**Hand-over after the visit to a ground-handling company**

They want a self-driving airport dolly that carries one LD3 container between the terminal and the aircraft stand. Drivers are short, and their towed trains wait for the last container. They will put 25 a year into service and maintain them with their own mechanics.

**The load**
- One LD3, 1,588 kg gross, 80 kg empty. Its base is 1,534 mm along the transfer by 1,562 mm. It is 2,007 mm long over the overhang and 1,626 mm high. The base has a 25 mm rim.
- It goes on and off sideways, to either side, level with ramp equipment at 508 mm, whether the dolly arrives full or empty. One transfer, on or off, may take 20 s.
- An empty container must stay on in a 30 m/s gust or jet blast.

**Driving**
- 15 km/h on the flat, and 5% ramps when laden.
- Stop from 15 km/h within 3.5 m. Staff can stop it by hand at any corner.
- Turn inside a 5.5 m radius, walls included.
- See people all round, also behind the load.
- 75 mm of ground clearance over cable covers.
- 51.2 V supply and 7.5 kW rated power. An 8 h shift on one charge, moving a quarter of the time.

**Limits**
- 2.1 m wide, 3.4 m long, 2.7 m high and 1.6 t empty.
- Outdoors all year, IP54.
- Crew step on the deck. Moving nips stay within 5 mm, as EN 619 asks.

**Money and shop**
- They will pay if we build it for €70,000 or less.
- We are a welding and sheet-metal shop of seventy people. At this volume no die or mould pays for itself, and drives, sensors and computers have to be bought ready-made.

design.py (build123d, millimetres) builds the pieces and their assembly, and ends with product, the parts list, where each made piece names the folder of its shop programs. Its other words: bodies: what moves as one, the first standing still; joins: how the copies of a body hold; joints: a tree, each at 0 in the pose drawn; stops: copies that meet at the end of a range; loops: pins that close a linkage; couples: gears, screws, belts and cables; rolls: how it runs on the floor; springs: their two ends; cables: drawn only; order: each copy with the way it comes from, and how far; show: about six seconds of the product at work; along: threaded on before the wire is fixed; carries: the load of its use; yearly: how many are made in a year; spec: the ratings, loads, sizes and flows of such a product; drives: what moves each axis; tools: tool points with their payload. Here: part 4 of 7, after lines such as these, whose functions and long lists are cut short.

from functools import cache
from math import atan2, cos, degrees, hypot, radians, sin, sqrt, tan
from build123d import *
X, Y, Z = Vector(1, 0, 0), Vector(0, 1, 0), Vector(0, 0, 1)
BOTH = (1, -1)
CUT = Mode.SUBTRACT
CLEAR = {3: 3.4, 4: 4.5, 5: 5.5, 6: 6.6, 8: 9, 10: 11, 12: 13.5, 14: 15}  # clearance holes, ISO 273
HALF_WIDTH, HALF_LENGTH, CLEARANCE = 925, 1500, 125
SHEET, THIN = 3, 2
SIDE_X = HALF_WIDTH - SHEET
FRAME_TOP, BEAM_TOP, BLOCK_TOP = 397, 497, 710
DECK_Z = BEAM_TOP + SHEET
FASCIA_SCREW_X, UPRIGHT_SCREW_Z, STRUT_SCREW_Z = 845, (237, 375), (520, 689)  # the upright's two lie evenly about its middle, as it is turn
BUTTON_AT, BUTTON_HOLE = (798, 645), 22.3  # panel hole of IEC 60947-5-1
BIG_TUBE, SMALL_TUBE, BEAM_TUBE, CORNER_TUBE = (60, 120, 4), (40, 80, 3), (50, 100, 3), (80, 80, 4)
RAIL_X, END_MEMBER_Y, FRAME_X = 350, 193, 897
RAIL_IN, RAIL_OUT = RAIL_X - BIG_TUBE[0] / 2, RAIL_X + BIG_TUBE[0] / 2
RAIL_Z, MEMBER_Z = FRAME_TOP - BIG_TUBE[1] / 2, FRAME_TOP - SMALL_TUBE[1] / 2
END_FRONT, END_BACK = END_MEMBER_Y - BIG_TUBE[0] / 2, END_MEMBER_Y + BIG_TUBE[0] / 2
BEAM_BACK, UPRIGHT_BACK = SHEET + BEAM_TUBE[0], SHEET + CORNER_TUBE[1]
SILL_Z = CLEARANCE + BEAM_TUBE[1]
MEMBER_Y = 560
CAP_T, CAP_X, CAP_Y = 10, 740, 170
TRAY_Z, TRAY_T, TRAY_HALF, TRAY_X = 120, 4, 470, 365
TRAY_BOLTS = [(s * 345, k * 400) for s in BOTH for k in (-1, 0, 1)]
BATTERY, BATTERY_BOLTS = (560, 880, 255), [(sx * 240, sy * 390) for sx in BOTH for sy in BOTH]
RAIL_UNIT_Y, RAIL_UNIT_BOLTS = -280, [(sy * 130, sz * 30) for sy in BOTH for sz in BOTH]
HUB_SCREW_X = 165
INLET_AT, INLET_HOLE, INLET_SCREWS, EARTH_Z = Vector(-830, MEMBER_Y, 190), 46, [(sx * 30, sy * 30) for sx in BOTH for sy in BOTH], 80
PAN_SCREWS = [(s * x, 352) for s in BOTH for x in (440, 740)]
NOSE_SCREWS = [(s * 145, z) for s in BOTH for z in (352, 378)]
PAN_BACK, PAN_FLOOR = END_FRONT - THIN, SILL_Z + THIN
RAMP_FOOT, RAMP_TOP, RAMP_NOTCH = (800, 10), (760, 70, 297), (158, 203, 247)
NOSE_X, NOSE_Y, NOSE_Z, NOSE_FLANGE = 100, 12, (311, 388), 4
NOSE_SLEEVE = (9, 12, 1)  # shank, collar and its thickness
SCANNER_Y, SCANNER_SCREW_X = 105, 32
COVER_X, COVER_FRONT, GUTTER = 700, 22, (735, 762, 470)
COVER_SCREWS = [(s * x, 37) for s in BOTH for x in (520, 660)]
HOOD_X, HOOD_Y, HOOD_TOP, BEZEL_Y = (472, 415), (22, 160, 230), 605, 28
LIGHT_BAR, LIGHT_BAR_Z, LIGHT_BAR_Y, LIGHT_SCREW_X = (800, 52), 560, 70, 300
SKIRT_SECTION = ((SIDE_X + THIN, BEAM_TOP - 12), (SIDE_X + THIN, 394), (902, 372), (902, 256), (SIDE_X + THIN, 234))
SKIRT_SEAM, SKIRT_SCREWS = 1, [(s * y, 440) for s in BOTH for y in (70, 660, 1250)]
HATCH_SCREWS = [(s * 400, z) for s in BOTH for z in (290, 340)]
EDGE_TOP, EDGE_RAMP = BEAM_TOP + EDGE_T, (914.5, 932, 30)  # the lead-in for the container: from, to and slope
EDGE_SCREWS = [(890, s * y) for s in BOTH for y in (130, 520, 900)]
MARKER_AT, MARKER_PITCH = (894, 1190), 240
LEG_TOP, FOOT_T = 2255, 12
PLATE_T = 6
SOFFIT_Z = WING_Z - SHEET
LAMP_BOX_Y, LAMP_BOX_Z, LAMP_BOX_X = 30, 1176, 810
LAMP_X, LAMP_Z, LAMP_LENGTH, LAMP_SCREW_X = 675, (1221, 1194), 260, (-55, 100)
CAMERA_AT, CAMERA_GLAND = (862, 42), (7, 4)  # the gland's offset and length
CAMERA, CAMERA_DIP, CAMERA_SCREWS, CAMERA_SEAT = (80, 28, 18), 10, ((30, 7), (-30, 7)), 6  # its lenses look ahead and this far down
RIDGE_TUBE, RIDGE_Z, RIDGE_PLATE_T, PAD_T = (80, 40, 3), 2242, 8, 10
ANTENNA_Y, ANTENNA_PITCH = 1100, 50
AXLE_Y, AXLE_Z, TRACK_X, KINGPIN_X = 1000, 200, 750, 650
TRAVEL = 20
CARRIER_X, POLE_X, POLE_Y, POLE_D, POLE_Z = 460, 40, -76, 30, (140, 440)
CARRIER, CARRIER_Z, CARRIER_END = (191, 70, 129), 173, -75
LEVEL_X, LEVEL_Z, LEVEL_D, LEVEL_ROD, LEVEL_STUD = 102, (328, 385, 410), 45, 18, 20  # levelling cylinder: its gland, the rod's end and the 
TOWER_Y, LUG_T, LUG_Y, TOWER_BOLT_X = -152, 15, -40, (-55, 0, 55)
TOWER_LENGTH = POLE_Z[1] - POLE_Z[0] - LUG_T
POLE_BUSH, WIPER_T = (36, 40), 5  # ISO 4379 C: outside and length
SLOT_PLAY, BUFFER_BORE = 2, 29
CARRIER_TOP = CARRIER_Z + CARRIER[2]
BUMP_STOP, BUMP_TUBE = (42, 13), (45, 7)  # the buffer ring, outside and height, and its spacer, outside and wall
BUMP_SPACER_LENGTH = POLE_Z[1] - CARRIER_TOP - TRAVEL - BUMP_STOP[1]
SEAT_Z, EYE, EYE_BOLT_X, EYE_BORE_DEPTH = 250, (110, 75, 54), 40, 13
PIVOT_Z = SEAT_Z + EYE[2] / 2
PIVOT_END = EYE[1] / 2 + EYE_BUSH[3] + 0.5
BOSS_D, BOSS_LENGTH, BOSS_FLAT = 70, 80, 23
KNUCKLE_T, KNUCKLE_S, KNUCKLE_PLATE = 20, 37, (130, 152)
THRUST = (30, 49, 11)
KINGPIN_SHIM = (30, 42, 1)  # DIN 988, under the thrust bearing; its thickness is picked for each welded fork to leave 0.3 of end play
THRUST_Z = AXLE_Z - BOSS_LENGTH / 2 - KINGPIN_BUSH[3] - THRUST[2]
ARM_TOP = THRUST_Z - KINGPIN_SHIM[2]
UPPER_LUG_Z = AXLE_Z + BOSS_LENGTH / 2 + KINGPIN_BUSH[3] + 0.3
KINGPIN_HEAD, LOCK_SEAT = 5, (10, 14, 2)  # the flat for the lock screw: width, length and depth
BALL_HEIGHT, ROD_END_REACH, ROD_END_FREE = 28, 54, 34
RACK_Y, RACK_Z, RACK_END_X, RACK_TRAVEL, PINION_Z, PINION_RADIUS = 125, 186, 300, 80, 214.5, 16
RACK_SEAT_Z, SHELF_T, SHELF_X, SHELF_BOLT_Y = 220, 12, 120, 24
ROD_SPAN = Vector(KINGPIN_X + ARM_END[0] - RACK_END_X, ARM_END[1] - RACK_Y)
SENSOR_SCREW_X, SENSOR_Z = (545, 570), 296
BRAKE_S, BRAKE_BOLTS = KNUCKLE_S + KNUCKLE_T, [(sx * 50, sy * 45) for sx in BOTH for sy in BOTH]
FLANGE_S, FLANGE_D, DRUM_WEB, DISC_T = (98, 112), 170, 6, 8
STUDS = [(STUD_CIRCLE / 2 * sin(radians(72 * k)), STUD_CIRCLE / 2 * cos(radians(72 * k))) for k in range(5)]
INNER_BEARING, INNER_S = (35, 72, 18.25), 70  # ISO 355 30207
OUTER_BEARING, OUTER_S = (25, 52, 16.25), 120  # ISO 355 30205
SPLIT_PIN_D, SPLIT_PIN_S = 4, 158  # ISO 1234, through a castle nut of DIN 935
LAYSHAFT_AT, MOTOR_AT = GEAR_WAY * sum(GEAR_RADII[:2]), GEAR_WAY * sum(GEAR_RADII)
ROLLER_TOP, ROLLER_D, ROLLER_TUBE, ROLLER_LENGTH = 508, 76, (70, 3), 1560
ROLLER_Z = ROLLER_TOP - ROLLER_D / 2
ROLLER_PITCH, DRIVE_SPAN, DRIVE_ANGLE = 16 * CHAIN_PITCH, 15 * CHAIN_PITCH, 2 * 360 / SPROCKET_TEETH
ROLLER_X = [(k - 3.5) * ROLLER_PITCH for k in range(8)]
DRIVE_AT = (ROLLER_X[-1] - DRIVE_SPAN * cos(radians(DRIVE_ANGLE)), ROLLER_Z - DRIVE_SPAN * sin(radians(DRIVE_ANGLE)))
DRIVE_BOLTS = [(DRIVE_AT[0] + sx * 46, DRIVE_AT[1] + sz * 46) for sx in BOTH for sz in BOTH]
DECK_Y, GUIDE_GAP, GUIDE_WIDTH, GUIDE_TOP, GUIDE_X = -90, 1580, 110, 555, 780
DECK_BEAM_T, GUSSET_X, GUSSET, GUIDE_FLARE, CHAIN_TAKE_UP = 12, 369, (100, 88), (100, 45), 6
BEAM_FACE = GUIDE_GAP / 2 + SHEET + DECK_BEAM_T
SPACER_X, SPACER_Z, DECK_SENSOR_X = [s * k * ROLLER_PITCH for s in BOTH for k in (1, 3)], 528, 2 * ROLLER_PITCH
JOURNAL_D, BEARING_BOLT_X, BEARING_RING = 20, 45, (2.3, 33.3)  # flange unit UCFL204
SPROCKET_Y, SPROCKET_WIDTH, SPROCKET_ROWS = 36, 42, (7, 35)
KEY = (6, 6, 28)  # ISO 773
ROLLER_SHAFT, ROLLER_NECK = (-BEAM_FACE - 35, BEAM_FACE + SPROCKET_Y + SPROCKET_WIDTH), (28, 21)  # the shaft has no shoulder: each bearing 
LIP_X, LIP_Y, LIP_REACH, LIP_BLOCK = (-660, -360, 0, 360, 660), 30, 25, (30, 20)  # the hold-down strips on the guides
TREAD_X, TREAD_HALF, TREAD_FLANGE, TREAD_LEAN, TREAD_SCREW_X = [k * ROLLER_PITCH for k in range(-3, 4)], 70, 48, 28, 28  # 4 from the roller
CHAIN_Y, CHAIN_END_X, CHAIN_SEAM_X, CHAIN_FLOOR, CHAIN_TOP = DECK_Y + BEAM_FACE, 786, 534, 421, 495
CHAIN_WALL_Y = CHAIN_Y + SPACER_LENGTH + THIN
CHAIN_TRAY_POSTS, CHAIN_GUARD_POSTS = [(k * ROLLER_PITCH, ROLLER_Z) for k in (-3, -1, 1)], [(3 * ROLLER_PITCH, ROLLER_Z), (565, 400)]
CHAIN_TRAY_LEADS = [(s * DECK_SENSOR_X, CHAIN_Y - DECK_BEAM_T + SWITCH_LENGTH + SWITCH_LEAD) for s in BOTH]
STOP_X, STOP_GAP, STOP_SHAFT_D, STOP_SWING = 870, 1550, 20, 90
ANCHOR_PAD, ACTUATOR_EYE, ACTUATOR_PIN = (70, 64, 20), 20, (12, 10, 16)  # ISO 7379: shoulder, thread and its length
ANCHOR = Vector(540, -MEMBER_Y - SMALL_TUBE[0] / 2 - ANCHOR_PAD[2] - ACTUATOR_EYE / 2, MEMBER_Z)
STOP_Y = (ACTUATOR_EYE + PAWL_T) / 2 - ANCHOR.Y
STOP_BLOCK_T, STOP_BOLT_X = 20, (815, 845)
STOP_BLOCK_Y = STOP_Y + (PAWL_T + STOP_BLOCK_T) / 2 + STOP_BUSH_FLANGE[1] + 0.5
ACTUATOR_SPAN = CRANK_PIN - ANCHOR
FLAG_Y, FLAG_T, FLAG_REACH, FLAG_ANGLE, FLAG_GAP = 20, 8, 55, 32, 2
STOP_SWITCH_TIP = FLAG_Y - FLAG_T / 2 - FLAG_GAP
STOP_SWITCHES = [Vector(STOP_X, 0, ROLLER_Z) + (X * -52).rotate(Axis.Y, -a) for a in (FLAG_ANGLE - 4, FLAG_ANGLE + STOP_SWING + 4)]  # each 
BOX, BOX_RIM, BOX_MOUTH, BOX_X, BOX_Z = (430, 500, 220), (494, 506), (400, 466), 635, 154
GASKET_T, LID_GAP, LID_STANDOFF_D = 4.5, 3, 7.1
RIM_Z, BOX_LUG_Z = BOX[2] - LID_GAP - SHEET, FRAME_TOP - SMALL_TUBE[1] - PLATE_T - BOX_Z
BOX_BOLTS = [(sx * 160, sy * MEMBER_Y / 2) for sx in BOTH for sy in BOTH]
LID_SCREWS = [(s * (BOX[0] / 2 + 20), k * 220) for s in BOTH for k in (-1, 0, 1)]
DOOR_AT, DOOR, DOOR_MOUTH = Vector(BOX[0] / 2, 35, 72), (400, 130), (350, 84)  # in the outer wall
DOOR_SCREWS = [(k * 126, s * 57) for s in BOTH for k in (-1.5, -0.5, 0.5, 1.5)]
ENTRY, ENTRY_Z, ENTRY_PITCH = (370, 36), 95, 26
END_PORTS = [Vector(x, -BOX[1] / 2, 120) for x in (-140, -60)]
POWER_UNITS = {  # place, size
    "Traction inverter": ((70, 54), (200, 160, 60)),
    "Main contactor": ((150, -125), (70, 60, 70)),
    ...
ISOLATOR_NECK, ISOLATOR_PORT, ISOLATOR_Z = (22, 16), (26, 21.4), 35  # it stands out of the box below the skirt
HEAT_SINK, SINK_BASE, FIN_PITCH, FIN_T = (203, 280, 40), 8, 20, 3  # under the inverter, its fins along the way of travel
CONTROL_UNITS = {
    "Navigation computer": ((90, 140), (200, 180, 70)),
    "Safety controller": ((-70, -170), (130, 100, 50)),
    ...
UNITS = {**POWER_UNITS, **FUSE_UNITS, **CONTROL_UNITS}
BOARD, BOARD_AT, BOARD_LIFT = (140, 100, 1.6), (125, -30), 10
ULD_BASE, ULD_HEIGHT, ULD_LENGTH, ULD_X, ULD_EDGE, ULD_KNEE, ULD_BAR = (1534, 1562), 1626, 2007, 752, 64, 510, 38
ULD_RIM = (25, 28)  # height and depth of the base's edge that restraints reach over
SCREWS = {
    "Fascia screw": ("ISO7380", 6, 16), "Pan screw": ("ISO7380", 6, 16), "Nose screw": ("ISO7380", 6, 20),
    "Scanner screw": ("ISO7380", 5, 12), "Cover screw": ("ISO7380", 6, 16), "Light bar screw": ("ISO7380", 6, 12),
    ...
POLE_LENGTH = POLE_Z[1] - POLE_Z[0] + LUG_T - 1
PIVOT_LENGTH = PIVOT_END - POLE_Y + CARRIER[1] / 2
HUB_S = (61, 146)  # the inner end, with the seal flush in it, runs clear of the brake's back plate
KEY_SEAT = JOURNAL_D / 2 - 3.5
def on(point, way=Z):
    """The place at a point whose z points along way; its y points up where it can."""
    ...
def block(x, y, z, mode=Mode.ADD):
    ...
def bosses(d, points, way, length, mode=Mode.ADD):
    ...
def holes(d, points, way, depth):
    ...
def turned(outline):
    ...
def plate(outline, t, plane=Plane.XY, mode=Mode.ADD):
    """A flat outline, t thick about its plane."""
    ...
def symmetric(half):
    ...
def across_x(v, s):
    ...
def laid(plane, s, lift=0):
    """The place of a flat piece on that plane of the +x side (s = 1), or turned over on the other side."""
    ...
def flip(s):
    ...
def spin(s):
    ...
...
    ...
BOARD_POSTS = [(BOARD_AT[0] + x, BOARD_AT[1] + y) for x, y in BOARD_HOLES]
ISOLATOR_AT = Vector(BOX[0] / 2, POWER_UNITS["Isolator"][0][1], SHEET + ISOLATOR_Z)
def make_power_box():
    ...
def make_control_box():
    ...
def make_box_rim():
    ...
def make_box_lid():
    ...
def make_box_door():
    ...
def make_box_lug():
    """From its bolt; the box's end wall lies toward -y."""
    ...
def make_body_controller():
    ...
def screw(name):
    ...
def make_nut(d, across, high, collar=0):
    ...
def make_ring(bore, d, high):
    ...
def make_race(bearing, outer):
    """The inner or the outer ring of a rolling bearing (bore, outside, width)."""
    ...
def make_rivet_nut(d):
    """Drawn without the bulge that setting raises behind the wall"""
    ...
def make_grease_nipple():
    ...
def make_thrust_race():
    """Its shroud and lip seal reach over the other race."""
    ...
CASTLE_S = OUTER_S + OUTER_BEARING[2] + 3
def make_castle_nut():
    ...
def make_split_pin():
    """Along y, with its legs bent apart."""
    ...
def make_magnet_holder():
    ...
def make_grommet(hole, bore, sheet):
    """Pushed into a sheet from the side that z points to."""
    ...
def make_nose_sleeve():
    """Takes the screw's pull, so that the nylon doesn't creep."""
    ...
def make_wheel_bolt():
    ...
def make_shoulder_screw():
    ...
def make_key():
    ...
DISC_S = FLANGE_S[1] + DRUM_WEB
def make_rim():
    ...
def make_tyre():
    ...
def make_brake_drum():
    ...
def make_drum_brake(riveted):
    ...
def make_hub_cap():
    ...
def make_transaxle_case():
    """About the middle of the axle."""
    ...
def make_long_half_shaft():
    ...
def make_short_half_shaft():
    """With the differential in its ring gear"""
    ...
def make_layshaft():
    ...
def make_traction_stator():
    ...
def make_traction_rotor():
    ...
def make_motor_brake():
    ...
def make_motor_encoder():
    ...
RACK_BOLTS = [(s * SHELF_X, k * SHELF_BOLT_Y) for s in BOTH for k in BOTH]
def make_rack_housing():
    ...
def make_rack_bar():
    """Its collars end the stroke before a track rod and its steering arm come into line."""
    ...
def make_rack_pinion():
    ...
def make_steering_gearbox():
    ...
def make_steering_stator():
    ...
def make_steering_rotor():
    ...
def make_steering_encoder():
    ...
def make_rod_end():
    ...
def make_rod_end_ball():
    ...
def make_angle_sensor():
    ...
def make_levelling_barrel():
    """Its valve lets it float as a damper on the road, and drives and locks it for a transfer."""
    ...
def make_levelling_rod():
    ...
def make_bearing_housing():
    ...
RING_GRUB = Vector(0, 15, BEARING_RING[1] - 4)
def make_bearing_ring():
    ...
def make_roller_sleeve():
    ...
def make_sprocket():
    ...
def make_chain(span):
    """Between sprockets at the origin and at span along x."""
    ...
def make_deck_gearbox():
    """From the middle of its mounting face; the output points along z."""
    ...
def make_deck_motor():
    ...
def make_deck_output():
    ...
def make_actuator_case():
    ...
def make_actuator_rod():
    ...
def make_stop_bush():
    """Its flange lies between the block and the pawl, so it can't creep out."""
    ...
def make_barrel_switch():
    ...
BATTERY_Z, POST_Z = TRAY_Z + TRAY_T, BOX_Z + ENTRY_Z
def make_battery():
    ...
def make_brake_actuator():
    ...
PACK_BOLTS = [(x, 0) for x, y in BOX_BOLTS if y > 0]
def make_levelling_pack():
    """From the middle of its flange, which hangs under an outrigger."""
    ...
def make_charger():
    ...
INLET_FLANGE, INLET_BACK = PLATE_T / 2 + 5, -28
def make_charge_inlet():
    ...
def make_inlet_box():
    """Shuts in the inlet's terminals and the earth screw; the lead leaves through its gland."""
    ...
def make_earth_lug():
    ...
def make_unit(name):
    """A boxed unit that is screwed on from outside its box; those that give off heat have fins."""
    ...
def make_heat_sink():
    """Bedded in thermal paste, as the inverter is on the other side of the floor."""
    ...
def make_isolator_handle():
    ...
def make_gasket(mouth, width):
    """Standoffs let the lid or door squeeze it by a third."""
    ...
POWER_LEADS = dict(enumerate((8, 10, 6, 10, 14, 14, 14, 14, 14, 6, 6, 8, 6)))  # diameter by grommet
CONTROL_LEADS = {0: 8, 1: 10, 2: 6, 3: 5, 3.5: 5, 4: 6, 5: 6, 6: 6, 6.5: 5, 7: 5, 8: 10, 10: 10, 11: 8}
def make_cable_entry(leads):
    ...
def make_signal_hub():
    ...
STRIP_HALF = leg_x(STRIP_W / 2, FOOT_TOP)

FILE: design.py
def make_beam_strip():
    with BuildPart() as strip:
        block((-STRIP_HALF, STRIP_HALF), (0, COVER_FRONT - 2), (0, FOOT_T))
    return strip.part


def make_post_strip():
    with BuildPart() as strip:
        block((-6, 6), (-6, 6), (BLOCK_TOP + 6, SOFFIT_Z - 8))
    return strip.part


def make_insert_strip():
    inner, outer, front = RAMP_NOTCH[0] + 2, RAMP_TOP[0] - 1, RAMP_TOP[1] + 1
    with BuildPart() as strip:
        plate([(inner, front), (outer, front), (outer + 28, front + 70), (outer + 17, front + 70), (outer - 7, front + 10), (inner + 14, front + 10),
               (inner + 14, front + 70), (inner, front + 70)], 11)
    return strip.part


def make_light_bar():
    half, high = LIGHT_BAR[0] / 2 + 9, LIGHT_BAR[1] / 2 + 10
    with BuildPart() as bar:
        block((-half, half), (BEZEL_Y + THIN, 104), (LIGHT_BAR_Z - high, LIGHT_BAR_Z + high))
        for s in BOTH:
            block((s * LIGHT_SCREW_X - 15, s * LIGHT_SCREW_X + 15), (LIGHT_BAR_Y - 20, LIGHT_BAR_Y + 20), (DECK_Z, LIGHT_BAR_Z))
        holes(6, [(s * LIGHT_SCREW_X, LIGHT_BAR_Y, DECK_Z) for s in BOTH], Z, 12)
    return bar.part


def make_light_bar_lens():
    with BuildPart() as lens:
        with BuildSketch():
            RectangleRounded(*LIGHT_BAR, 5)
        extrude(amount=9)
        with Locations(Z * 9), GridLocations(24.8, 25, 32, 2):
            Cone(4, 11.5, 7, align=(Align.CENTER, Align.CENTER, Align.MAX), mode=CUT)
    return lens.part


def make_scanner():
    with BuildPart() as scanner:
        block((-42, 42), (-30, 42), (0, 22))
        turned([(0, 0), (42, 0), (42, 34), (34, 36), (42, 68), (44, 68), (44, 78, 4), (0, 78)])
        holes(5, [X * s * SCANNER_SCREW_X for s in BOTH], Z, 11)
    return scanner.part


def make_stop_button():
    with BuildPart() as button:
        turned([(0, -16), (11, -16), (11, 0), (14.5, 0), (14.5, 12), (9, 12), (9, 17), (18, 17), (18, 30), (0, 30)])
        fillet(button.edges().sort_by(Axis.Z)[-1], 8)
    return button.part


def make_button_contacts():
    with BuildPart() as contacts:
        turned([(0, -24), (14, -24, 4), (14, -SHEET), (11, -SHEET), (11, -18), (0, -18)])
    return contacts.part


MARKER, MARKER_GLAND = [(100, 0), (60, 46)], 10


def make_marker_lamp():
    with BuildPart() as lamp:
        block((-12, 8), (-MARKER_PITCH / 2 - 10, MARKER_PITCH / 2 + 10), (0, 3))
        plate(symmetric(MARKER), 28, Plane.YZ.offset(-6))
        holes(CLEAR[5], [Y * s * MARKER_PITCH / 2 for s in BOTH], Z, 3)
        bosses(8, [X * -4], -Z, MARKER_GLAND)
    return lamp.part


def make_marker_lens():
    with BuildPart() as lens:
        plate(symmetric(MARKER), 22, Plane.YZ.offset(19))
        chamfer(lens.edges().group_by(Axis.X)[-1], 6)
    return lens.part


# The container, from the middle of its underside

ULD_FRONT, ULD_BACK = -ULD_BASE[1] / 2, ULD_LENGTH - ULD_BASE[1] / 2


def container_body(inset, width, mode=Mode.ADD):
    lean = inset * tan(radians(22.5))
    outline = [(ULD_FRONT + inset, ULD_EDGE), (-ULD_FRONT - inset - lean, ULD_EDGE), (ULD_BACK - inset, ULD_KNEE + lean), (ULD_BACK - inset, ULD_HEIGHT - inset), (ULD_FRONT + inset, ULD_HEIGHT - inset)]
    plate(outline, width, Plane.YZ, mode)


def make_container_frame():
    bar = ULD_BAR
    with BuildPart() as frame:
        container_body(0, 2 * ULD_X)
        container_body(bar, 2 * ULD_X, CUT)
        block((bar - ULD_X, ULD_X - bar), (ULD_FRONT, ULD_BACK), (ULD_EDGE, ULD_HEIGHT - bar), CUT)
        block((bar - ULD_X, ULD_X - bar), (ULD_FRONT + bar, ULD_BACK - bar), (ULD_EDGE, ULD_HEIGHT), CUT)
        container_body(6, 2 * (ULD_X - bar), CUT)
        block((-ULD_X, bar - ULD_X), (-ULD_FRONT - bar, -ULD_FRONT), (ULD_EDGE, ULD_HEIGHT))
        block((-ULD_BASE[0] / 2, ULD_BASE[0] / 2), (ULD_FRONT, -ULD_FRONT), (0, ULD_EDGE))
        block((bar - ULD_X, ULD_X - bar), (ULD_FRONT + bar, -ULD_FRONT - bar), (4, ULD_EDGE), CUT)
        for s in BOTH:
            block((-ULD_BASE[0], ULD_BASE[0]), (s * ULD_FRONT, s * (ULD_FRONT + ULD_RIM[1])), (ULD_RIM[0], ULD_EDGE), CUT)
        for s in BOTH:
            for y, way in ((ULD_FRONT, 1), (ULD_BACK, -1)):
                block((s * (ULD_X - bar), s * (ULD_X + 2)), (y - 2 * way, y + bar * way), (ULD_HEIGHT - bar, ULD_HEIGHT + 2))  # corner cap
    return frame.part


def make_container_skin():
    """Riveted sheets between the frame's bars; the doorway is on the -x side."""
    x, face, top = ULD_X - ULD_BAR, ULD_FRONT + 6, ULD_HEIGHT - ULD_BAR
    wall = Plane.XZ.offset(-face)
    rivets = [(k * 150, z) for k in range(-4, 5) for z in (ULD_EDGE + 14, top - 14)]
    rivets += [(s * (x - 14), ULD_EDGE + 14 + k * (top - ULD_EDGE - 28) / 10) for s in BOTH for k in range(11)]
    rivets += [(s * (x - a), z + way * b) for s in BOTH for z, way in ((top, -1), (ULD_EDGE, 1)) for a, b in ((60, 14), (14, 100))]  # in the gussets
    with BuildPart() as skin:
        container_body(6, 2 * x)
        container_body(8, 2 * x, CUT)
        for s in BOTH:
            for z, way in ((top, -1), (ULD_EDGE, 1)):
                plate([(s * x, z), (s * (x - 130), z), (s * (x - 130), z + way * 22), (s * (x - 22), z + way * 130), (s * x, z + way * 130)], 3, wall)
        bosses(11, [wall.from_local_coords(p) for p in rivets], -Y, 4)
    return skin.part


def make_container_wall():
    """The closed side."""
    with BuildPart() as wall:
        container_body(ULD_BAR, 2)
    return wall.part


def make_container_cheek():
    bar = ULD_BAR
    with BuildPart() as cheek:
        container_body(bar, 2)
        block((-5, 5), (ULD_FRONT, -ULD_FRONT), (0, ULD_HEIGHT), CUT)
    return cheek.part


def make_container_curtain():
    with BuildPart() as curtain:
        block((-1, 1), (ULD_FRONT + ULD_BAR, -ULD_FRONT - ULD_BAR), (ULD_EDGE, ULD_HEIGHT - ULD_BAR))
    return curtain.part


def make_door_strap():
    """Buckled to a door post; its tail hangs free."""
    with BuildPart() as strap:
        block((-3, 0), (-150, 19), (-14, 14))
        plate([(-3, 14), (-22, -10), (-30, -170), (-26, -170), (-18, -12), (-3, 6)], 26, Plane.XZ)
    return strap.part


def make_pull_strap():
    with BuildPart() as strap:
        block((-13, 13), (-4, 0), (-115, 115))
        block((-8, 8), (-4, 0), (80, 105), CUT)
    return strap.part


# Places. Corners count 1 front left (+x), 2 front right, 3 rear right, 4 rear left.

ENDS = [spin(s) * Pos(0, -HALF_LENGTH, 0) for s in BOTH]
AXLES = [spin(s) * Pos(0, -AXLE_Y, 0) for s in BOTH]
FRONT, REAR = AXLES
FLANKS = [spin(s) for s in BOTH]
CORNERS = [(end, s) for end in ENDS for s in BOTH]
CARRIERS = [axle * Pos(s * CARRIER_X, 0, 0) for axle in AXLES for s in BOTH]
CARRIER_SIDES = list(zip(CARRIERS, BOTH * 2))
CARRIER_BLOCKS = [carrier * Pos(0, POLE_Y, CARRIER_Z) * spin(s) for carrier, s in CARRIER_SIDES]
POLES = [carrier * Pos(s * POLE_X, POLE_Y, 0) for carrier in CARRIERS for s in BOTH]
POLE_SEATS = [pole * on(Z * (z - s * (WIPER_T + 1)), Z * s) for pole in POLES for z, s in ((CARRIER_TOP, 1), (CARRIER_Z, -1))]
CYLINDERS = [carrier * Pos(s * LEVEL_X, POLE_Y, 0) for carrier, s in CARRIER_SIDES]
PACK = Pos(BOX_X, -MEMBER_Y, FRAME_TOP - SMALL_TUBE[1])
WHEELS = [axle * on((s * KINGPIN_X, 0, AXLE_Z), X * s) for axle in AXLES for s in BOTH]
KINGPINS = [FRONT * Pos(s * KINGPIN_X, 0, 0) for s in BOTH]
BOSSES = [kingpin * Pos(0, 0, AXLE_Z) * flip(s) for kingpin, s in zip(KINGPINS, BOTH)]
RODS = [FRONT * Pos(s * RACK_END_X, RACK_Y, ARM_TOP + BALL_HEIGHT / 2) * Rot(0, 0, degrees(atan2(ROD_SPAN.Y, s * ROD_SPAN.X))) for s in BOTH]
ROD_ENDS = [rod * Pos(k * ROD_SPAN.length, 0, 0) * spin(1 - 2 * k) for rod in RODS for k in (0, 1)]
RACK, SERVO = FRONT * Pos(0, RACK_Y, RACK_Z), FRONT * Pos(0, RACK_Y, PINION_Z)
TRANSAXLE = REAR * Pos(0, 0, AXLE_Z)
MOTOR = TRANSAXLE * Pos(MOTOR_AT)
DECK_ENDS = [Pos(0, DECK_Y, 0) * spin(s) for s in BOTH]
BEARINGS = [on((x, DECK_Y + s * BEAM_FACE, ROLLER_Z), Y * s) for x in ROLLER_X for s in (-1, 1)]
DECK_DRIVE = on((DRIVE_AT[0], DECK_Y + BEAM_FACE - DECK_BEAM_T, DRIVE_AT[1]), Y)
SPROCKETS = [place * Pos(0, 0, SPROCKET_Y) for place in BEARINGS[1::2] + [DECK_DRIVE * Pos(0, 0, DECK_BEAM_T)]]
CHAIN_POSTS = CHAIN_TRAY_POSTS + CHAIN_GUARD_POSTS
STOP_BLOCKS = [flank * Pos(0, s * STOP_BLOCK_Y, 0) for flank in FLANKS for s in BOTH]
ACTUATORS = [flank * Location(Plane(ANCHOR, x_dir=ACTUATOR_SPAN, z_dir=-Y)) for flank in FLANKS]
TREADS = [Pos(x, 0, 0) for x in TREAD_X]
GUIDES = [end * Pos(0, -GUIDE_GAP / 2, 0) for end in DECK_ENDS]
BOXES = [flank * Pos(BOX_X, MEMBER_Y / 2, BOX_Z) for flank in FLANKS]
DOORS = [box * on(DOOR_AT, X) for box in BOXES]
SINK_PLACE = BOXES[0] * Pos(*POWER_UNITS["Traction inverter"][0], 0)
SCREWED_UNITS = [name for name in UNITS if name != "Traction inverter"]
RAIL_UNITS = [flank * on((RAIL_OUT, RAIL_UNIT_Y, RAIL_Z), X) for flank in FLANKS]
MARKERS = [flank * Pos(MARKER_AT[0], -s * k * MARKER_AT[1], EDGE_TOP) for k in BOTH for flank, s in zip(FLANKS, BOTH)]

CAMERAS = [end * Location(WING_FACE) * Pos(s * CAMERA_AT[0], CAMERA_AT[1], 0) for end, s in CORNERS]
CONTAINER = Pos(0, DECK_Y, ROLLER_TOP)
INLET = on(INLET_AT, -X)
EARTH = on(INLET_AT + Vector(PLATE_T / 2, 0, EARTH_Z), X)
UPRIGHT = Location(Plane.XZ)


def level(z, s):
    return laid(Plane.XY.offset(z), s)


def facing(y, s):
    return laid(Plane.XZ.offset(-y), s)


def box_of(name):
    return BOXES[name in CONTROL_UNITS]


def unit(name):
    return box_of(name) * unit_place(name) * make_unit(name)


def placed(part, places):
    return [place * part for place in places]


def screws(name, frames, points, way):
    """Screws at those points of each frame, their heads toward way."""
    return placed(screw(name), [frame * on(p, way) for frame in frames for p in points])


def lamps(z):
    return [end * on((s * LAMP_X, LAMP_BOX_Y, z), -Y) * spin(s) for end, s in CORNERS]


def in_corners(name, points, way):
    return placed(screw(name), [end * on(across_x(Vector(p), s), way) for end, s in CORNERS for p in points])


def seats_in(host, frames, points, way):
    return [(f"{host}-{n}", frame * on(p, way)) for n, frame in enumerate(frames, 1) for p in points]


def at_corners(x):
    return [end * Pos(s * x, 0, 0) for end, s in CORNERS]


RIVET_SEATS = {  # the copy that holds each rivet nut, and its place
    4: [*[seat for host, s in (("Left skirt", -1), ("Right skirt", 1)) for seat in seats_in(host, FLANKS, [(SKIRT_SECTION[2][0], y, z) for y, z in HATCH_SCREWS if s * y > 0], X)],
        *seats_in("Left wing", CAMERAS[::2], CAMERA_SCREWS, Z), *seats_in("Right wing", CAMERAS[1::2], CAMERA_SCREWS, Z)],
    5: [*seats_in("Side rail", FLANKS, [(*p, BEAM_TOP) for p in MARKER_SCREWS + EDGE_SCREWS], Z),
        *seats_in("Ridge beam", [Pos()], [(0, s * ANTENNA_Y + k * ANTENNA_PITCH / 2, RIDGE_Z + RIDGE_TUBE[1] / 2) for s in BOTH for k in BOTH], Z)],
    6: [*seats_in("End member", ENDS, [(x, END_FRONT, z) for x, z in PAN_SCREWS + NOSE_SCREWS], -Y),
        *seats_in("End member", ENDS, [(s * HUB_SCREW_X, END_BACK, RAIL_Z) for s in BOTH], Y),
        *seats_in("Upper beam", ENDS, [(*p, BEAM_TOP) for p in COVER_SCREWS], Z),
        *seats_in("Corner upright", at_corners(FASCIA_SCREW_X), [(0, SHEET, z) for z in UPRIGHT_SCREW_Z], -Y),
        *seats_in("Tower stay", at_corners(STAY_AT.X), [(0, y, BELLY_Z + SHEET) for x, y in BELLY_SCREWS if x > 0], -Z),
        *seats_in("Side rail", FLANKS, [(SIDE_X, y, z) for y, z in SKIRT_SCREWS], X),
        *seats_in("Front beam", [FRONT], [(x, 0, FRONT_TOP) for x in SENSOR_SCREW_X], Z),
        *seats_in("Outrigger", [PACK], PACK_BOLTS, -Z),
        *[(f"Outrigger-{3 * f - (y < 0)}", box * on((x, y, BOX_LUG_Z + PLATE_T), -Z)) for f, box in enumerate(BOXES, 1) for x, y in BOX_BOLTS]],
    8: seats_in("Main rail", RAIL_UNITS, RAIL_UNIT_BOLTS, Z),
}


def rivet_nuts(d):
    return placed(make_rivet_nut(d), [place for _, place in RIVET_SEATS[d]])


if __name__ == "__main__":
    assembly = Compound(children=[
        *placed(make_main_rail(), [f * Pos(RAIL_X, 0, RAIL_Z) for f in FLANKS]),  # Main rail
        *placed(make_cross_member(), [Pos(0, -s * MEMBER_Y, MEMBER_Z) for s in BOTH]),  # Cross member
        *placed(make_end_member(), [e * Pos(0, END_MEMBER_Y, RAIL_Z) for e in ENDS]),  # End member
        *placed(make_outrigger(), [f * Pos(OUTRIGGER_X, k * MEMBER_Y, MEMBER_Z) for f in FLANKS for k in (-1, 0, 1)]),  # Outrigger
        *placed(make_actuator_anchor(), [a * Pos(0, 0, -(ACTUATOR_EYE + ANCHOR_PAD[2]) / 2) * Rot(0, 0, -ACTUATOR_SPAN.get_angle(X)) for a in ACTUATORS]),  # Actuator anchor
        *placed(make_switch_plate(), [f * UPRIGHT for f in FLANKS]),  # Switch plate
        *placed(make_tread_post(), [t * Pos(0, -s * MEMBER_Y, 0) * UPRIGHT for s in BOTH for t in TREADS]),  # Tread post
        *placed(make_battery_hanger(), FLANKS),  # Battery hanger
        *placed(make_tower(), [a * Pos(s * (RAIL_OUT + BIG_TUBE[1] / 2), TOWER_Y, POLE_Z[1] - TOWER_LENGTH / 2) for a in AXLES for s in BOTH]),  # Tower
        *placed(make_tower_lug(), [c * Pos(0, POLE_Y, 0) * level(POLE_Z[1] + LUG_T / 2, s) for c, s in CARRIER_SIDES]),  # Tower lug
        *placed(make_tower_foot(), [c * Pos(0, POLE_Y, POLE_Z[0] + LUG_T / 2) for c in CARRIERS]),  # Tower foot
        *placed(make_tower_stay(), [e * Pos(across_x(STAY_AT, s)) for e, s in CORNERS]),  # Tower stay
        *placed(make_recovery_eye(), [e * Pos(s * (STAY_AT.X + SMALL_TUBE[0] / 2), BEAM_BACK, 0) * level(STAY_AT.Z - 20, s) for e, s in CORNERS]),  # Recovery eye
        *placed(make_belly_plate(), [e * level(BELLY_Z + SHEET / 2, 1) for e in ENDS]),  # Belly plate
        *screws("Belly screw", ENDS, [(*p, BELLY_Z) for p in BELLY_SCREWS], -Z),  # Belly screw
        *placed(make_corner_tie(), [e * Pos(s * (FRAME_X - 27), (UPRIGHT_BACK + END_FRONT) / 2, RAIL_Z) for e, s in CORNERS]),  # Corner tie
        *placed(make_lower_beam(), [e * Pos(0, (SHEET + BEAM_BACK) / 2, (CLEARANCE + SILL_Z) / 2) for e in ENDS]),  # Lower beam
        *placed(make_upper_beam(), [e * Pos(0, (SHEET + BEAM_BACK) / 2, (FRAME_TOP + BEAM_TOP) / 2) for e in ENDS]),  # Upper beam
        *placed(make_corner_upright(), [e * Pos(across_x(UPRIGHT_AT, s)) * flip(s) for e, s in CORNERS]),  # Corner upright
        *placed(make_corner_cap(), [e * level(BEAM_TOP - CAP_T / 2, s) for e, s in CORNERS]),  # Corner cap
        *placed(make_side_rail(), FLANKS),  # Side rail
        Pos(0, DECK_Y - BEAM_FACE + DECK_BEAM_T / 2, 0) * UPRIGHT * make_front_deck_beam(),  # Front deck beam-1
        Pos(0, DECK_Y + BEAM_FACE - DECK_BEAM_T / 2, 0) * UPRIGHT * make_rear_deck_beam(),  # Rear deck beam-1
        *placed(make_deck_gusset(), [d * Pos(s * GUSSET_X, DECK_BEAM_T - BEAM_FACE, FRAME_TOP) * Location(Plane.YZ) for d in DECK_ENDS for s in BOTH]),  # Deck gusset
        *placed(make_guide_spacer(), [d * on((x, -BEAM_FACE, SPACER_Z), -Y) for d in DECK_ENDS for x in SPACER_X] + [on((x, CHAIN_Y, z), Y) for x, z in CHAIN_POSTS]),  # Guide spacer
        *placed(make_lip_block(), [g * Pos(x, -LIP_Y, GUIDE_TOP - SHEET - LIP_BLOCK[1] / 2) for g in GUIDES for x in LIP_X]),  # Lip block
        *rivet_nuts(4),  # Rivet nut M4
        *rivet_nuts(5),  # Rivet nut M5
        *rivet_nuts(6),  # Rivet nut M6
        *rivet_nuts(8),  # Rivet nut M8

        *placed(make_carrier(), CARRIER_BLOCKS),  # Carrier
        *placed(make_grease_nipple(), [c * on(*nipple) for c in CARRIER_BLOCKS for nipple in CARRIER_NIPPLES]),  # Carrier nipple
        *placed(make_pole_bush(), POLE_SEATS),  # Pole bush
        *placed(make_ring(POLE_D - 0.1, POLE_BUSH[0] + 0.1, WIPER_T), POLE_SEATS),  # Pole wiper
        *placed(make_guide_pole(), [p * Pos(0, 0, POLE_Z[1] - POLE_LENGTH) for p in POLES]),  # Guide pole
        *screws("Pole bolt", POLES, [Z * (POLE_Z[1] + LUG_T)], Z),  # Pole bolt
        *placed(make_pole_plate(), [c * Pos(0, POLE_Y, POLE_Z[0] - LUG_T / 2) for c in CARRIERS]),  # Pole plate
        *screws("Tower bolt", CARRIERS, [(x, TOWER_Y, POLE_Z[0] - LUG_T) for x in TOWER_BOLT_X], -Z),  # Tower bolt
        *placed(make_levelling_barrel(), CYLINDERS),  # Levelling barrel
        *placed(make_levelling_rod(), CYLINDERS),  # Levelling rod
        *screws("Cylinder bolt", CYLINDERS, [Z * (POLE_Z[1] + LUG_T)], Z),  # Cylinder bolt
        PACK * make_levelling_pack(),  # Levelling pack-1
        *screws("Pack bolt", [PACK], [(*p, -PLATE_T) for p in PACK_BOLTS], -Z),  # Pack bolt
        *placed(make_road_spring(), [p * Pos(0, 0, CARRIER_TOP) for p in POLES]),  # Road spring
        *placed(make_ring(BUFFER_BORE, *BUMP_STOP), [p * Pos(0, 0, POLE_Z[1] - BUMP_STOP[1]) for p in POLES]),  # Bump stop
        *placed(make_bump_spacer(), [p * Pos(0, 0, CARRIER_TOP + BUMP_SPACER_LENGTH / 2) for p in POLES]),  # Bump spacer
        *placed(make_ring(BUFFER_BORE, 50, CARRIER_Z - TRAVEL - POLE_Z[0]), [p * Pos(0, 0, POLE_Z[0]) for p in POLES]),  # Rebound stop
        *placed(make_pivot_pin(), [c * on((0, PIVOT_END - PIVOT_LENGTH, PIVOT_Z), Y) for c in CARRIERS]),  # Pivot pin
        *placed(make_pivot_washer(), [c * on((0, PIVOT_END, PIVOT_Z), Y) for c in CARRIERS]),  # Pivot washer
        *screws("Pivot bolt", CARRIERS, [(0, PIVOT_END + PLATE_T, PIVOT_Z)], Y),  # Pivot bolt
        *placed(make_axle_eye(), [c * Pos(0, 0, SEAT_Z) for c in CARRIERS]),  # Axle eye
        *placed(make_grease_nipple(), [c * Pos(0, 0, SEAT_Z + EYE[2]) for c in CARRIERS]),  # Eye nipple
        *placed(make_eye_bush(), [c * on((0, s * EYE[1] / 2, PIVOT_Z), Y * s) for c in CARRIERS[::2] for s in BOTH]),  # Eye bush
        *placed(make_slotted_bush(), [c * on((0, s * EYE[1] / 2, PIVOT_Z), Y * s) for c in CARRIERS[1::2] for s in BOTH]),  # Slotted bush
        *screws("Eye bolt", CARRIERS, [(s * EYE_BOLT_X, 0, SEAT_Z + EYE[2] - EYE_BORE_DEPTH) for s in BOTH], Z),  # Eye bolt

        FRONT * Pos(0, 0, AXLE_Z) * make_front_beam(),  # Front beam-1
        *placed(make_axle_seat(), [c * Pos(0, 0, FRONT_TOP) for c in CARRIERS[:2]]),  # Axle seat
        *placed(make_rack_shelf(), [FRONT * Pos(s * SHELF_X, 0, RACK_SEAT_Z + SHELF_T / 2) for s in BOTH]),  # Rack shelf
        *placed(make_kingpin_boss(), BOSSES),  # Kingpin boss
        *placed(make_grease_nipple(), [b * on(Y * -BOSS_D / 2, -Y) for b in BOSSES]),  # Kingpin nipple
        *placed(make_kingpin_bush(), [k * on(Z * (AXLE_Z + s * BOSS_LENGTH / 2), Z * s) for k in KINGPINS for s in BOTH]),  # Kingpin bush
        *placed(make_kingpin_seal(), [k * Pos(0, 0, (AXLE_Z + BOSS_LENGTH / 2 + UPPER_LUG_Z) / 2) for k in KINGPINS]),  # Kingpin seal
        *placed(make_ring(*KINGPIN_SHIM), [k * Pos(0, 0, ARM_TOP) for k in KINGPINS]),  # Kingpin shim
        *placed(make_thrust_race(), [k * Pos(0, 0, THRUST_Z) for k in KINGPINS]),  # Thrust race
        *placed(make_ring(THRUST[0] + 2, THRUST[1] - 2, THRUST[2] / 2), [k * Pos(0, 0, THRUST_Z + THRUST[2] / 2) for k in KINGPINS]),  # Thrust seat
        *placed(make_kingpin(), [k * Pos(0, 0, UPPER_LUG_Z + KNUCKLE_T) for k in KINGPINS]),  # Kingpin
        *screws("Kingpin lock", KINGPINS, [(0, LOCK_Y + SCREWS["Kingpin lock"][2], UPPER_LUG_Z + KNUCKLE_T / 2)], Y),  # Kingpin lock
        KINGPINS[0] * Pos(0, 0, UPPER_LUG_Z + KNUCKLE_T + KINGPIN_HEAD) * make_magnet_holder(),  # Sensor magnet-1
        *placed(make_knuckle_plate(), [w * Pos(0, 0, KNUCKLE_S) for w in WHEELS[:2]]),  # Knuckle plate
        *placed(make_upper_lug(), [k * level(UPPER_LUG_Z + KNUCKLE_T / 2, s) for k, s in zip(KINGPINS, BOTH)]),  # Upper lug
        *placed(make_steering_arm(), [k * level(ARM_TOP - KNUCKLE_T / 2, s) for k, s in zip(KINGPINS, BOTH)]),  # Steering arm
        *placed(make_spindle(), WHEELS[:2]),  # Spindle
        *placed(make_front_hub(), WHEELS[:2]),  # Front hub
        *placed(make_race(INNER_BEARING, False), [w * Pos(0, 0, INNER_S) for w in WHEELS[:2]]),  # Inner cone
        *placed(make_race(INNER_BEARING, True), [w * Pos(0, 0, INNER_S) for w in WHEELS[:2]]),  # Inner cup
        *placed(make_race(OUTER_BEARING, False), [w * Pos(0, 0, OUTER_S) for w in WHEELS[:2]]),  # Outer cone
        *placed(make_race(OUTER_BEARING, True), [w * Pos(0, 0, OUTER_S) for w in WHEELS[:2]]),  # Outer cup
        *placed(make_ring(44.6, INNER_BEARING[1] + 0.3, 8), [w * Pos(0, 0, HUB_S[0]) for w in WHEELS[:2]]),  # Hub seal
        *placed(make_ring(21, 37, 3), [w * Pos(0, 0, OUTER_S + OUTER_BEARING[2]) for w in WHEELS[:2]]),  # Spindle washer
        *placed(make_castle_nut(), [w * Pos(0, 0, CASTLE_S) for w in WHEELS[:2]]),  # Spindle nut
        *placed(make_split_pin(), [w * Pos(0, 0, SPLIT_PIN_S) for w in WHEELS[:2]]),  # Split pin
        *placed(make_hub_cap(), WHEELS[:2]),  # Hub cap
        RACK * make_rack_housing(),  # Rack housing-1
        RACK * make_rack_bar(),  # Rack bar-1
        SERVO * make_rack_pinion(),  # Rack pinion-1
        SERVO * make_steering_gearbox(),  # Steering gearbox-1
        SERVO * make_steering_stator(),  # Steering stator-1
        SERVO * make_steering_rotor(),  # Steering rotor-1
        SERVO * make_steering_encoder(),  # Steering encoder-1
        *screws("Rack bolt", [RACK], [(*p, RACK_SEAT_Z + SHELF_T - RACK_Z) for p in RACK_BOLTS], Z),  # Rack bolt
        *placed(make_track_rod(), [r * on(X * ROD_END_FREE, X) for r in RODS]),  # Track rod
        *placed(make_rod_end(), ROD_ENDS),  # Rod end
        *placed(make_rod_end_ball(), ROD_ENDS),  # Rod end ball
        *placed(make_nut(12, 18, 6), [r * on(X * ROD_END_FREE, -X) for r in ROD_ENDS]),  # Rod nut
        *placed(screw("Ball bolt"), [r * on(Z * s * BALL_HEIGHT / 2, Z * s) for r, s in zip(ROD_ENDS, (-1, 1, -1, 1))]),  # Ball bolt
        FRONT * make_sensor_bracket(),  # Sensor bracket-1
        *screws("Bracket screw", [FRONT], [(x, 0, FRONT_TOP + SHEET) for x in SENSOR_SCREW_X], Z),  # Bracket screw
        KINGPINS[0] * Pos(0, 0, SENSOR_Z) * make_angle_sensor(),  # Angle sensor-1
        *screws("Sensor screw", KINGPINS[:1], [(s * 13, 0, SENSOR_Z + SHEET) for s in BOTH], Z),  # Sensor screw

        TRANSAXLE * make_transaxle_case(),  # Transaxle case-1
        WHEELS[2] * make_long_half_shaft(),  # Long half shaft-1
        WHEELS[3] * make_short_half_shaft(),  # Short half shaft-1
        TRANSAXLE * Pos(LAYSHAFT_AT) * make_layshaft(),  # Layshaft-1
        MOTOR * make_traction_stator(),  # Traction stator-1
        MOTOR * make_traction_rotor(),  # Traction rotor-1
        MOTOR * make_motor_brake(),  # Motor brake-1
        MOTOR * make_motor_encoder(),  # Motor encoder-1
        *placed(make_drum_brake(False), WHEELS[:2]),  # Drum brake
        *placed(make_drum_brake(True), WHEELS[2:]),  # Axle brake
        *screws("Brake screw", WHEELS[:2], [(*p, BRAKE_S + 3) for p in BRAKE_BOLTS], Z),  # Brake screw
        *placed(make_brake_drum(), WHEELS),  # Brake drum
        *placed(make_rim(), WHEELS),  # Rim
        *placed(make_tyre(), WHEELS),  # Tyre
        *placed(make_wheel_bolt(), [w * Pos(*p, DISC_S + DISC_T) for w in WHEELS for p in STUDS]),  # Wheel bolt

        *placed(make_roller_tube(), [on((x, DECK_Y, ROLLER_Z), Y) for x in ROLLER_X]),  # Roller tube
        *placed(make_roller_sleeve(), [on((x, DECK_Y - ROLLER_LENGTH / 2, ROLLER_Z), Y) for x in ROLLER_X]),  # Roller sleeve
        *placed(make_roller_end(), [on((x, DECK_Y + s * ROLLER_LENGTH / 2, ROLLER_Z), Y * s) for x in ROLLER_X for s in (-1, 1)]),  # Roller end
        *placed(make_roller_shaft(), [on((x, DECK_Y + sum(ROLLER_SHAFT) / 2, ROLLER_Z), Y) for x in ROLLER_X]),  # Roller shaft
        *placed(make_bearing_housing(), BEARINGS),  # Bearing housing
        *placed(make_bearing_ring(), BEARINGS),  # Bearing ring
        *screws("Ring grub", BEARINGS, [RING_GRUB + Y], Y),  # Ring grub
        *screws("Bearing bolt", BEARINGS, [(s * BEARING_BOLT_X, 0, 11) for s in BOTH], Z),  # Bearing bolt
        *placed(make_sprocket(), SPROCKETS),  # Sprocket
        *placed(make_key(), [s * Pos(0, 0, SPROCKET_WIDTH / 2) for s in SPROCKETS]),  # Key
        *screws("Sprocket grub", SPROCKETS, [(0, KEY_SEAT + KEY[1] + 8, SPROCKET_WIDTH / 2)], Y),  # Sprocket grub
        *placed(make_chain(ROLLER_PITCH), [SPROCKETS[k + 1] * Pos(0, 0, SPROCKET_ROWS[1 - k % 2]) for k in range(7)]),  # Roller chain
        SPROCKETS[7] * Pos(0, 0, SPROCKET_ROWS[0]) * Rot(0, 0, -DRIVE_ANGLE) * make_chain(DRIVE_SPAN),  # Drive chain-1
        make_chain_tray(),  # Chain tray-1
        make_chain_guard(),  # Chain guard-1
        *placed(make_grommet(*SMALL_PORT, THIN), [Pos(*p, CHAIN_FLOOR + THIN) for p in CHAIN_TRAY_LEADS]),  # Tray grommet
        *screws("Guard screw", [Pos()], [(x, CHAIN_WALL_Y, z) for x, z in CHAIN_POSTS], Y),  # Guard screw
        DECK_DRIVE * make_deck_gearbox(),  # Deck gearbox-1
        DECK_DRIVE * make_deck_motor(),  # Deck motor-1
        DECK_DRIVE * make_deck_output(),  # Deck output-1
        *screws("Gearbox bolt", [Pos()], [(x, DECK_Y + BEAM_FACE, z) for x, z in DRIVE_BOLTS], Y),  # Gearbox bolt
        *placed(make_tread(), TREADS),  # Tread
        *screws("Tread screw", TREADS, [(*p, DECK_Z) for p in TREAD_SCREWS], Z),  # Tread screw
        *placed(make_container_guide(), GUIDES),  # Container guide
        *placed(make_guide_lip(), [g * Pos(0, 0, GUIDE_TOP + PLATE_T / 2) for g in GUIDES]),  # Guide lip
        *screws("Lip screw", GUIDES, [(x, -LIP_Y, GUIDE_TOP + PLATE_T) for x in LIP_X], Z),  # Lip screw
        *screws("Guide screw", DECK_ENDS, [(x, -GUIDE_GAP / 2 - GUIDE_WIDTH, SPACER_Z) for x in SPACER_X], -Y),  # Guide screw
        *placed(make_barrel_switch(), [d * on((s * DECK_SENSOR_X, DECK_BEAM_T - BEAM_FACE, SPACER_Z), -Y) for d in DECK_ENDS for s in BOTH]),  # Load switch
        *placed(make_nut(12, 18, 6), [d * on((s * DECK_SENSOR_X, -BEAM_FACE, SPACER_Z), -Y) for d in DECK_ENDS for s in BOTH]),  # Load switch nut

        *placed(make_stop_shaft(), [f * on((STOP_X, 0, ROLLER_Z), Y) for f in FLANKS]),  # Stop shaft
        *placed(make_stop_pawl(), [f * Pos(STOP_X, s * STOP_Y, ROLLER_Z) * UPRIGHT for f in FLANKS for s in BOTH]),  # Stop pawl
        *placed(make_stop_flag(), [f * Pos(STOP_X, FLAG_Y, ROLLER_Z) * UPRIGHT for f in FLANKS]),  # Stop flag
        *placed(make_stop_block(), [b * UPRIGHT for b in STOP_BLOCKS]),  # Stop block
        *placed(make_stop_bush(), [b * on((STOP_X, -s * STOP_BLOCK_T / 2, ROLLER_Z), Y * s) for b, s in zip(STOP_BLOCKS, BOTH * 2)]),  # Stop bush
        *screws("Stop block screw", STOP_BLOCKS, [(x, 0, BEAM_TOP) for x in STOP_BOLT_X], Z),  # Stop block screw
        *placed(make_barrel_switch(), [f * on(p + Y * STOP_SWITCH_TIP, -Y) for f in FLANKS for p in STOP_SWITCHES]),  # Stop switch
        *placed(make_nut(12, 18, 6), [f * on(p - Y * PLATE_T / 2, -Y) for f in FLANKS for p in STOP_SWITCHES]),  # Stop switch nut
        *placed(make_actuator_case(), ACTUATORS),  # Actuator case
        *placed(make_actuator_rod(), ACTUATORS),  # Actuator rod
        *placed(make_shoulder_screw(), [a * on((x, 0, s * (ACTUATOR_EYE / 2 + 0.3)), Z * s) for a in ACTUATORS for x, s in ((0, 1), (ACTUATOR_SPAN.length, -1))]),  # Actuator pin

        Pos(0, 0, TRAY_Z + TRAY_T / 2) * make_battery_tray(),  # Battery tray-1
        *screws("Tray bolt", [Pos()], [(*p, TRAY_Z) for p in TRAY_BOLTS], -Z),  # Tray bolt
        *placed(make_nut(10, 16, 8.4, 3), [Pos(*p, HANGER_Z) for p in TRAY_BOLTS]),  # Tray nut
        Pos(0, 0, BATTERY_Z) * make_battery(),  # Battery-1
        *screws("Battery bolt", [Pos()], [(*p, TRAY_Z) for p in BATTERY_BOLTS], -Z),  # Battery bolt
        RAIL_UNITS[0] * make_brake_actuator(),  # Brake actuator-1
        RAIL_UNITS[1] * make_charger(),  # Charger-1
        INLET * make_inlet_bracket(),  # Inlet bracket-1
        INLET * make_charge_inlet(),  # Charge inlet-1
        INLET * make_inlet_box(),  # Inlet box-1
        *screws("Inlet screw", [INLET], [(*p, INLET_FLANGE) for p in INLET_SCREWS], Z),  # Inlet screw
        EARTH * make_earth_lug(),  # Earth lug-1
        EARTH * Pos(0, 0, 2) * screw("Earth screw"),  # Earth screw-1
        *screws("Rail unit bolt", RAIL_UNITS, [(*p, 6) for p in RAIL_UNIT_BOLTS], Z),  # Rail unit bolt
        BOXES[0] * make_power_box(),  # Power box-1
        BOXES[1] * make_control_box(),  # Control box-1
        *placed(make_box_rim(), [b * Pos(0, 0, RIM_Z) for b in BOXES]),  # Box rim
        *placed(make_ring(5, LID_STANDOFF_D, SHEET + LID_GAP), [b * Pos(*p, RIM_Z) for b in BOXES for p in LID_SCREWS]),  # Lid standoff
        *placed(make_box_lug(), [b * Pos(x, y, BOX_LUG_Z + PLATE_T / 2) * spin(y / abs(y)) for b in BOXES for x, y in BOX_BOLTS]),  # Box lug
        *placed(make_gasket(BOX_MOUTH, 15), [b * Pos(0, 0, RIM_Z + SHEET) for b in BOXES]),  # Lid gasket
        *placed(make_box_lid(), [b * Pos(0, 0, BOX[2]) for b in BOXES]),  # Box lid
        *screws("Lid screw", BOXES, [(*p, BOX[2] + SHEET) for p in LID_SCREWS], Z),  # Lid screw
        *screws("Box bolt", BOXES, [(*p, BOX_LUG_Z) for p in BOX_BOLTS], -Z),  # Box bolt
        *placed(make_ring(5, LID_STANDOFF_D, SHEET + LID_GAP), [d * Pos(*p, -SHEET) for d in DOORS for p in DOOR_SCREWS]),  # Door standoff

        *placed(make_gasket(DOOR_MOUTH, 10), DOORS),  # Door gasket
        *placed(make_box_door(), [d * Pos(0, 0, LID_GAP) for d in DOORS]),  # Box door
        *screws("Door screw", DOORS, [(*p, LID_GAP + SHEET) for p in DOOR_SCREWS], Z),  # Door screw
        *placed(make_grommet(*SMALL_PORT, SHEET), [BOXES[0] * on(p, -Y) for p in END_PORTS]),  # Box grommet
        BOXES[0] * on((-BOX[0] / 2, 0, ENTRY_Z), -X) * make_cable_entry(POWER_LEADS),  # Power entry-1
        BOXES[1] * on((-BOX[0] / 2, 0, ENTRY_Z), -X) * make_cable_entry(CONTROL_LEADS),  # Control entry-1
        BOXES[0] * on(ISOLATOR_AT, X) * make_grommet(*ISOLATOR_PORT, SHEET),  # Isolator grommet-1
        unit("Traction inverter"),  # Traction inverter-1
        SINK_PLACE * make_heat_sink(),  # Heat sink-1
        *screws("Sink screw", [SINK_PLACE], [(*p, -SINK_BASE) for p in unit_feet("Traction inverter")], -Z),  # Sink screw
        unit("Main contactor"),  # Main contactor-1
        unit("Isolator"),  # Isolator-1
        BOXES[0] * on(ISOLATOR_AT + X * (ISOLATOR_NECK[1] - SHEET - 2), X) * make_isolator_handle(),  # Isolator handle-1
        unit("Main fuse"),  # Main fuse-1
        unit("Safety fuse block"),  # Safety fuse block-1
        unit("Fuse block"),  # Fuse block-1
        unit("Converter"),  # Converter-1
        unit("Steering drive"),  # Steering drive-1
        unit("Deck drive"),  # Deck drive-1
        unit("Navigation computer"),  # Navigation computer-1
        unit("Safety controller"),  # Safety controller-1
        unit("Radio router"),  # Radio router-1
        unit("Inertial unit"),  # Inertial unit-1
        unit("Buffer battery"),  # Buffer battery-1
        *placed(screw("Unit screw"), [box_of(name) * seat for name in SCREWED_UNITS for seat in unit_screws([name])]),  # Unit screw
        BOXES[1] * Pos(*BOARD_AT, BOARD_LIFT) * make_body_controller(),  # Body controller-1
        *placed(make_ring(3, 4.2, BOARD_LIFT), [BOXES[1] * Pos(*p, 0) for p in BOARD_POSTS]),  # Board standoff
        *screws("Board screw", BOXES[1:], [(*p, BOARD_LIFT + BOARD[2]) for p in BOARD_POSTS], Z),  # Board screw
        *placed(make_signal_hub(), [e * on((0, END_BACK, RAIL_Z), Y) for e in ENDS]),  # Signal hub
        *screws("Hub screw", ENDS, [(s * HUB_SCREW_X, END_BACK + 5, RAIL_Z) for s in BOTH], Y),  # Hub screw

        *placed(make_fascia(), ENDS),  # Fascia
        *in_corners("Fascia screw", [(FASCIA_SCREW_X, 0, z) for z in UPRIGHT_SCREW_Z], -Y),  # Fascia screw
        *in_corners("Strut screw", [(FASCIA_SCREW_X, 0, z) for z in STRUT_SCREW_Z], -Y),  # Strut screw
        *placed(make_stop_button(), [e * on((s * BUTTON_AT[0], 0, BUTTON_AT[1]), -Y) for e, s in CORNERS]),  # Stop button
        *placed(make_button_contacts(), [e * on((s * BUTTON_AT[0], 0, BUTTON_AT[1]), -Y) for e, s in CORNERS]),  # Button contacts
        *placed(make_recess_pan(), ENDS),  # Recess pan
        *screws("Pan screw", ENDS, [(x, PAN_BACK, z) for x, z in PAN_SCREWS], -Y),  # Pan screw
        *placed(make_grommet(*SMALL_PORT, SHEET), [e * on((x, PAN_BACK + THIN, z), Y) for e in ENDS for x, z in PAN_LEADS]),  # Pan grommet
        *placed(make_bumper_insert(), ENDS),  # Bumper insert
        *placed(make_insert_strip(), [e * level(RAMP_TOP[2] + 5.5, s) for e, s in CORNERS]),  # Insert strip
        *placed(make_scanner_nose(), ENDS),  # Scanner nose
        *placed(make_nose_sleeve(), [e * on((x, PAN_BACK - NOSE_FLANGE, z), -Y) for e in ENDS for x, z in NOSE_SCREWS]),  # Nose sleeve
        *screws("Nose screw", ENDS, [(x, PAN_BACK - NOSE_FLANGE - NOSE_SLEEVE[2], z) for x, z in NOSE_SCREWS], -Y),  # Nose screw
        *placed(make_scanner(), [e * Pos(0, SCANNER_Y, PAN_FLOOR) for e in ENDS]),  # Scanner
        *screws("Scanner screw", ENDS, [(s * SCANNER_SCREW_X, SCANNER_Y, SILL_Z) for s in BOTH], -Z),  # Scanner screw
        ENDS[0] * make_front_cover(),  # Front cover-1
        ENDS[1] * make_rear_cover(),  # Rear cover-1
        *screws("Cover screw", ENDS, [(*p, DECK_Z) for p in COVER_SCREWS], Z),  # Cover screw
        *placed(make_grommet(*SMALL_PORT, SHEET), [e * Pos(*LIGHT_LEAD, DECK_Z) for e in ENDS]),  # Cover grommet
        *placed(make_light_hood(), ENDS),  # Light hood
        *placed(make_light_bar(), ENDS),  # Light bar
        *placed(make_light_bar_lens(), [e * on((0, BEZEL_Y + THIN, LIGHT_BAR_Z), -Y) for e in ENDS]),  # Light bar lens
        *placed(make_light_bezel(), [e * facing(BEZEL_Y + THIN / 2, 1) for e in ENDS]),  # Light bezel
        *screws("Light bar screw", ENDS, [(s * LIGHT_SCREW_X, LIGHT_BAR_Y, BEAM_TOP) for s in BOTH], -Z),  # Light bar screw
        *placed(make_beam_strip(), [e * Pos(0, 0, BEAM_TOP) for e in ENDS]),  # Beam strip
        *placed(make_grommet(*SMALL_PORT, SHEET), [e * on((0, BEAM_BACK, (FRAME_TOP + BEAM_TOP) / 2), Y) for e in ENDS]),  # Beam grommet
        *placed(make_left_skirt(), FLANKS),  # Left skirt
        *placed(make_right_skirt(), FLANKS),  # Right skirt
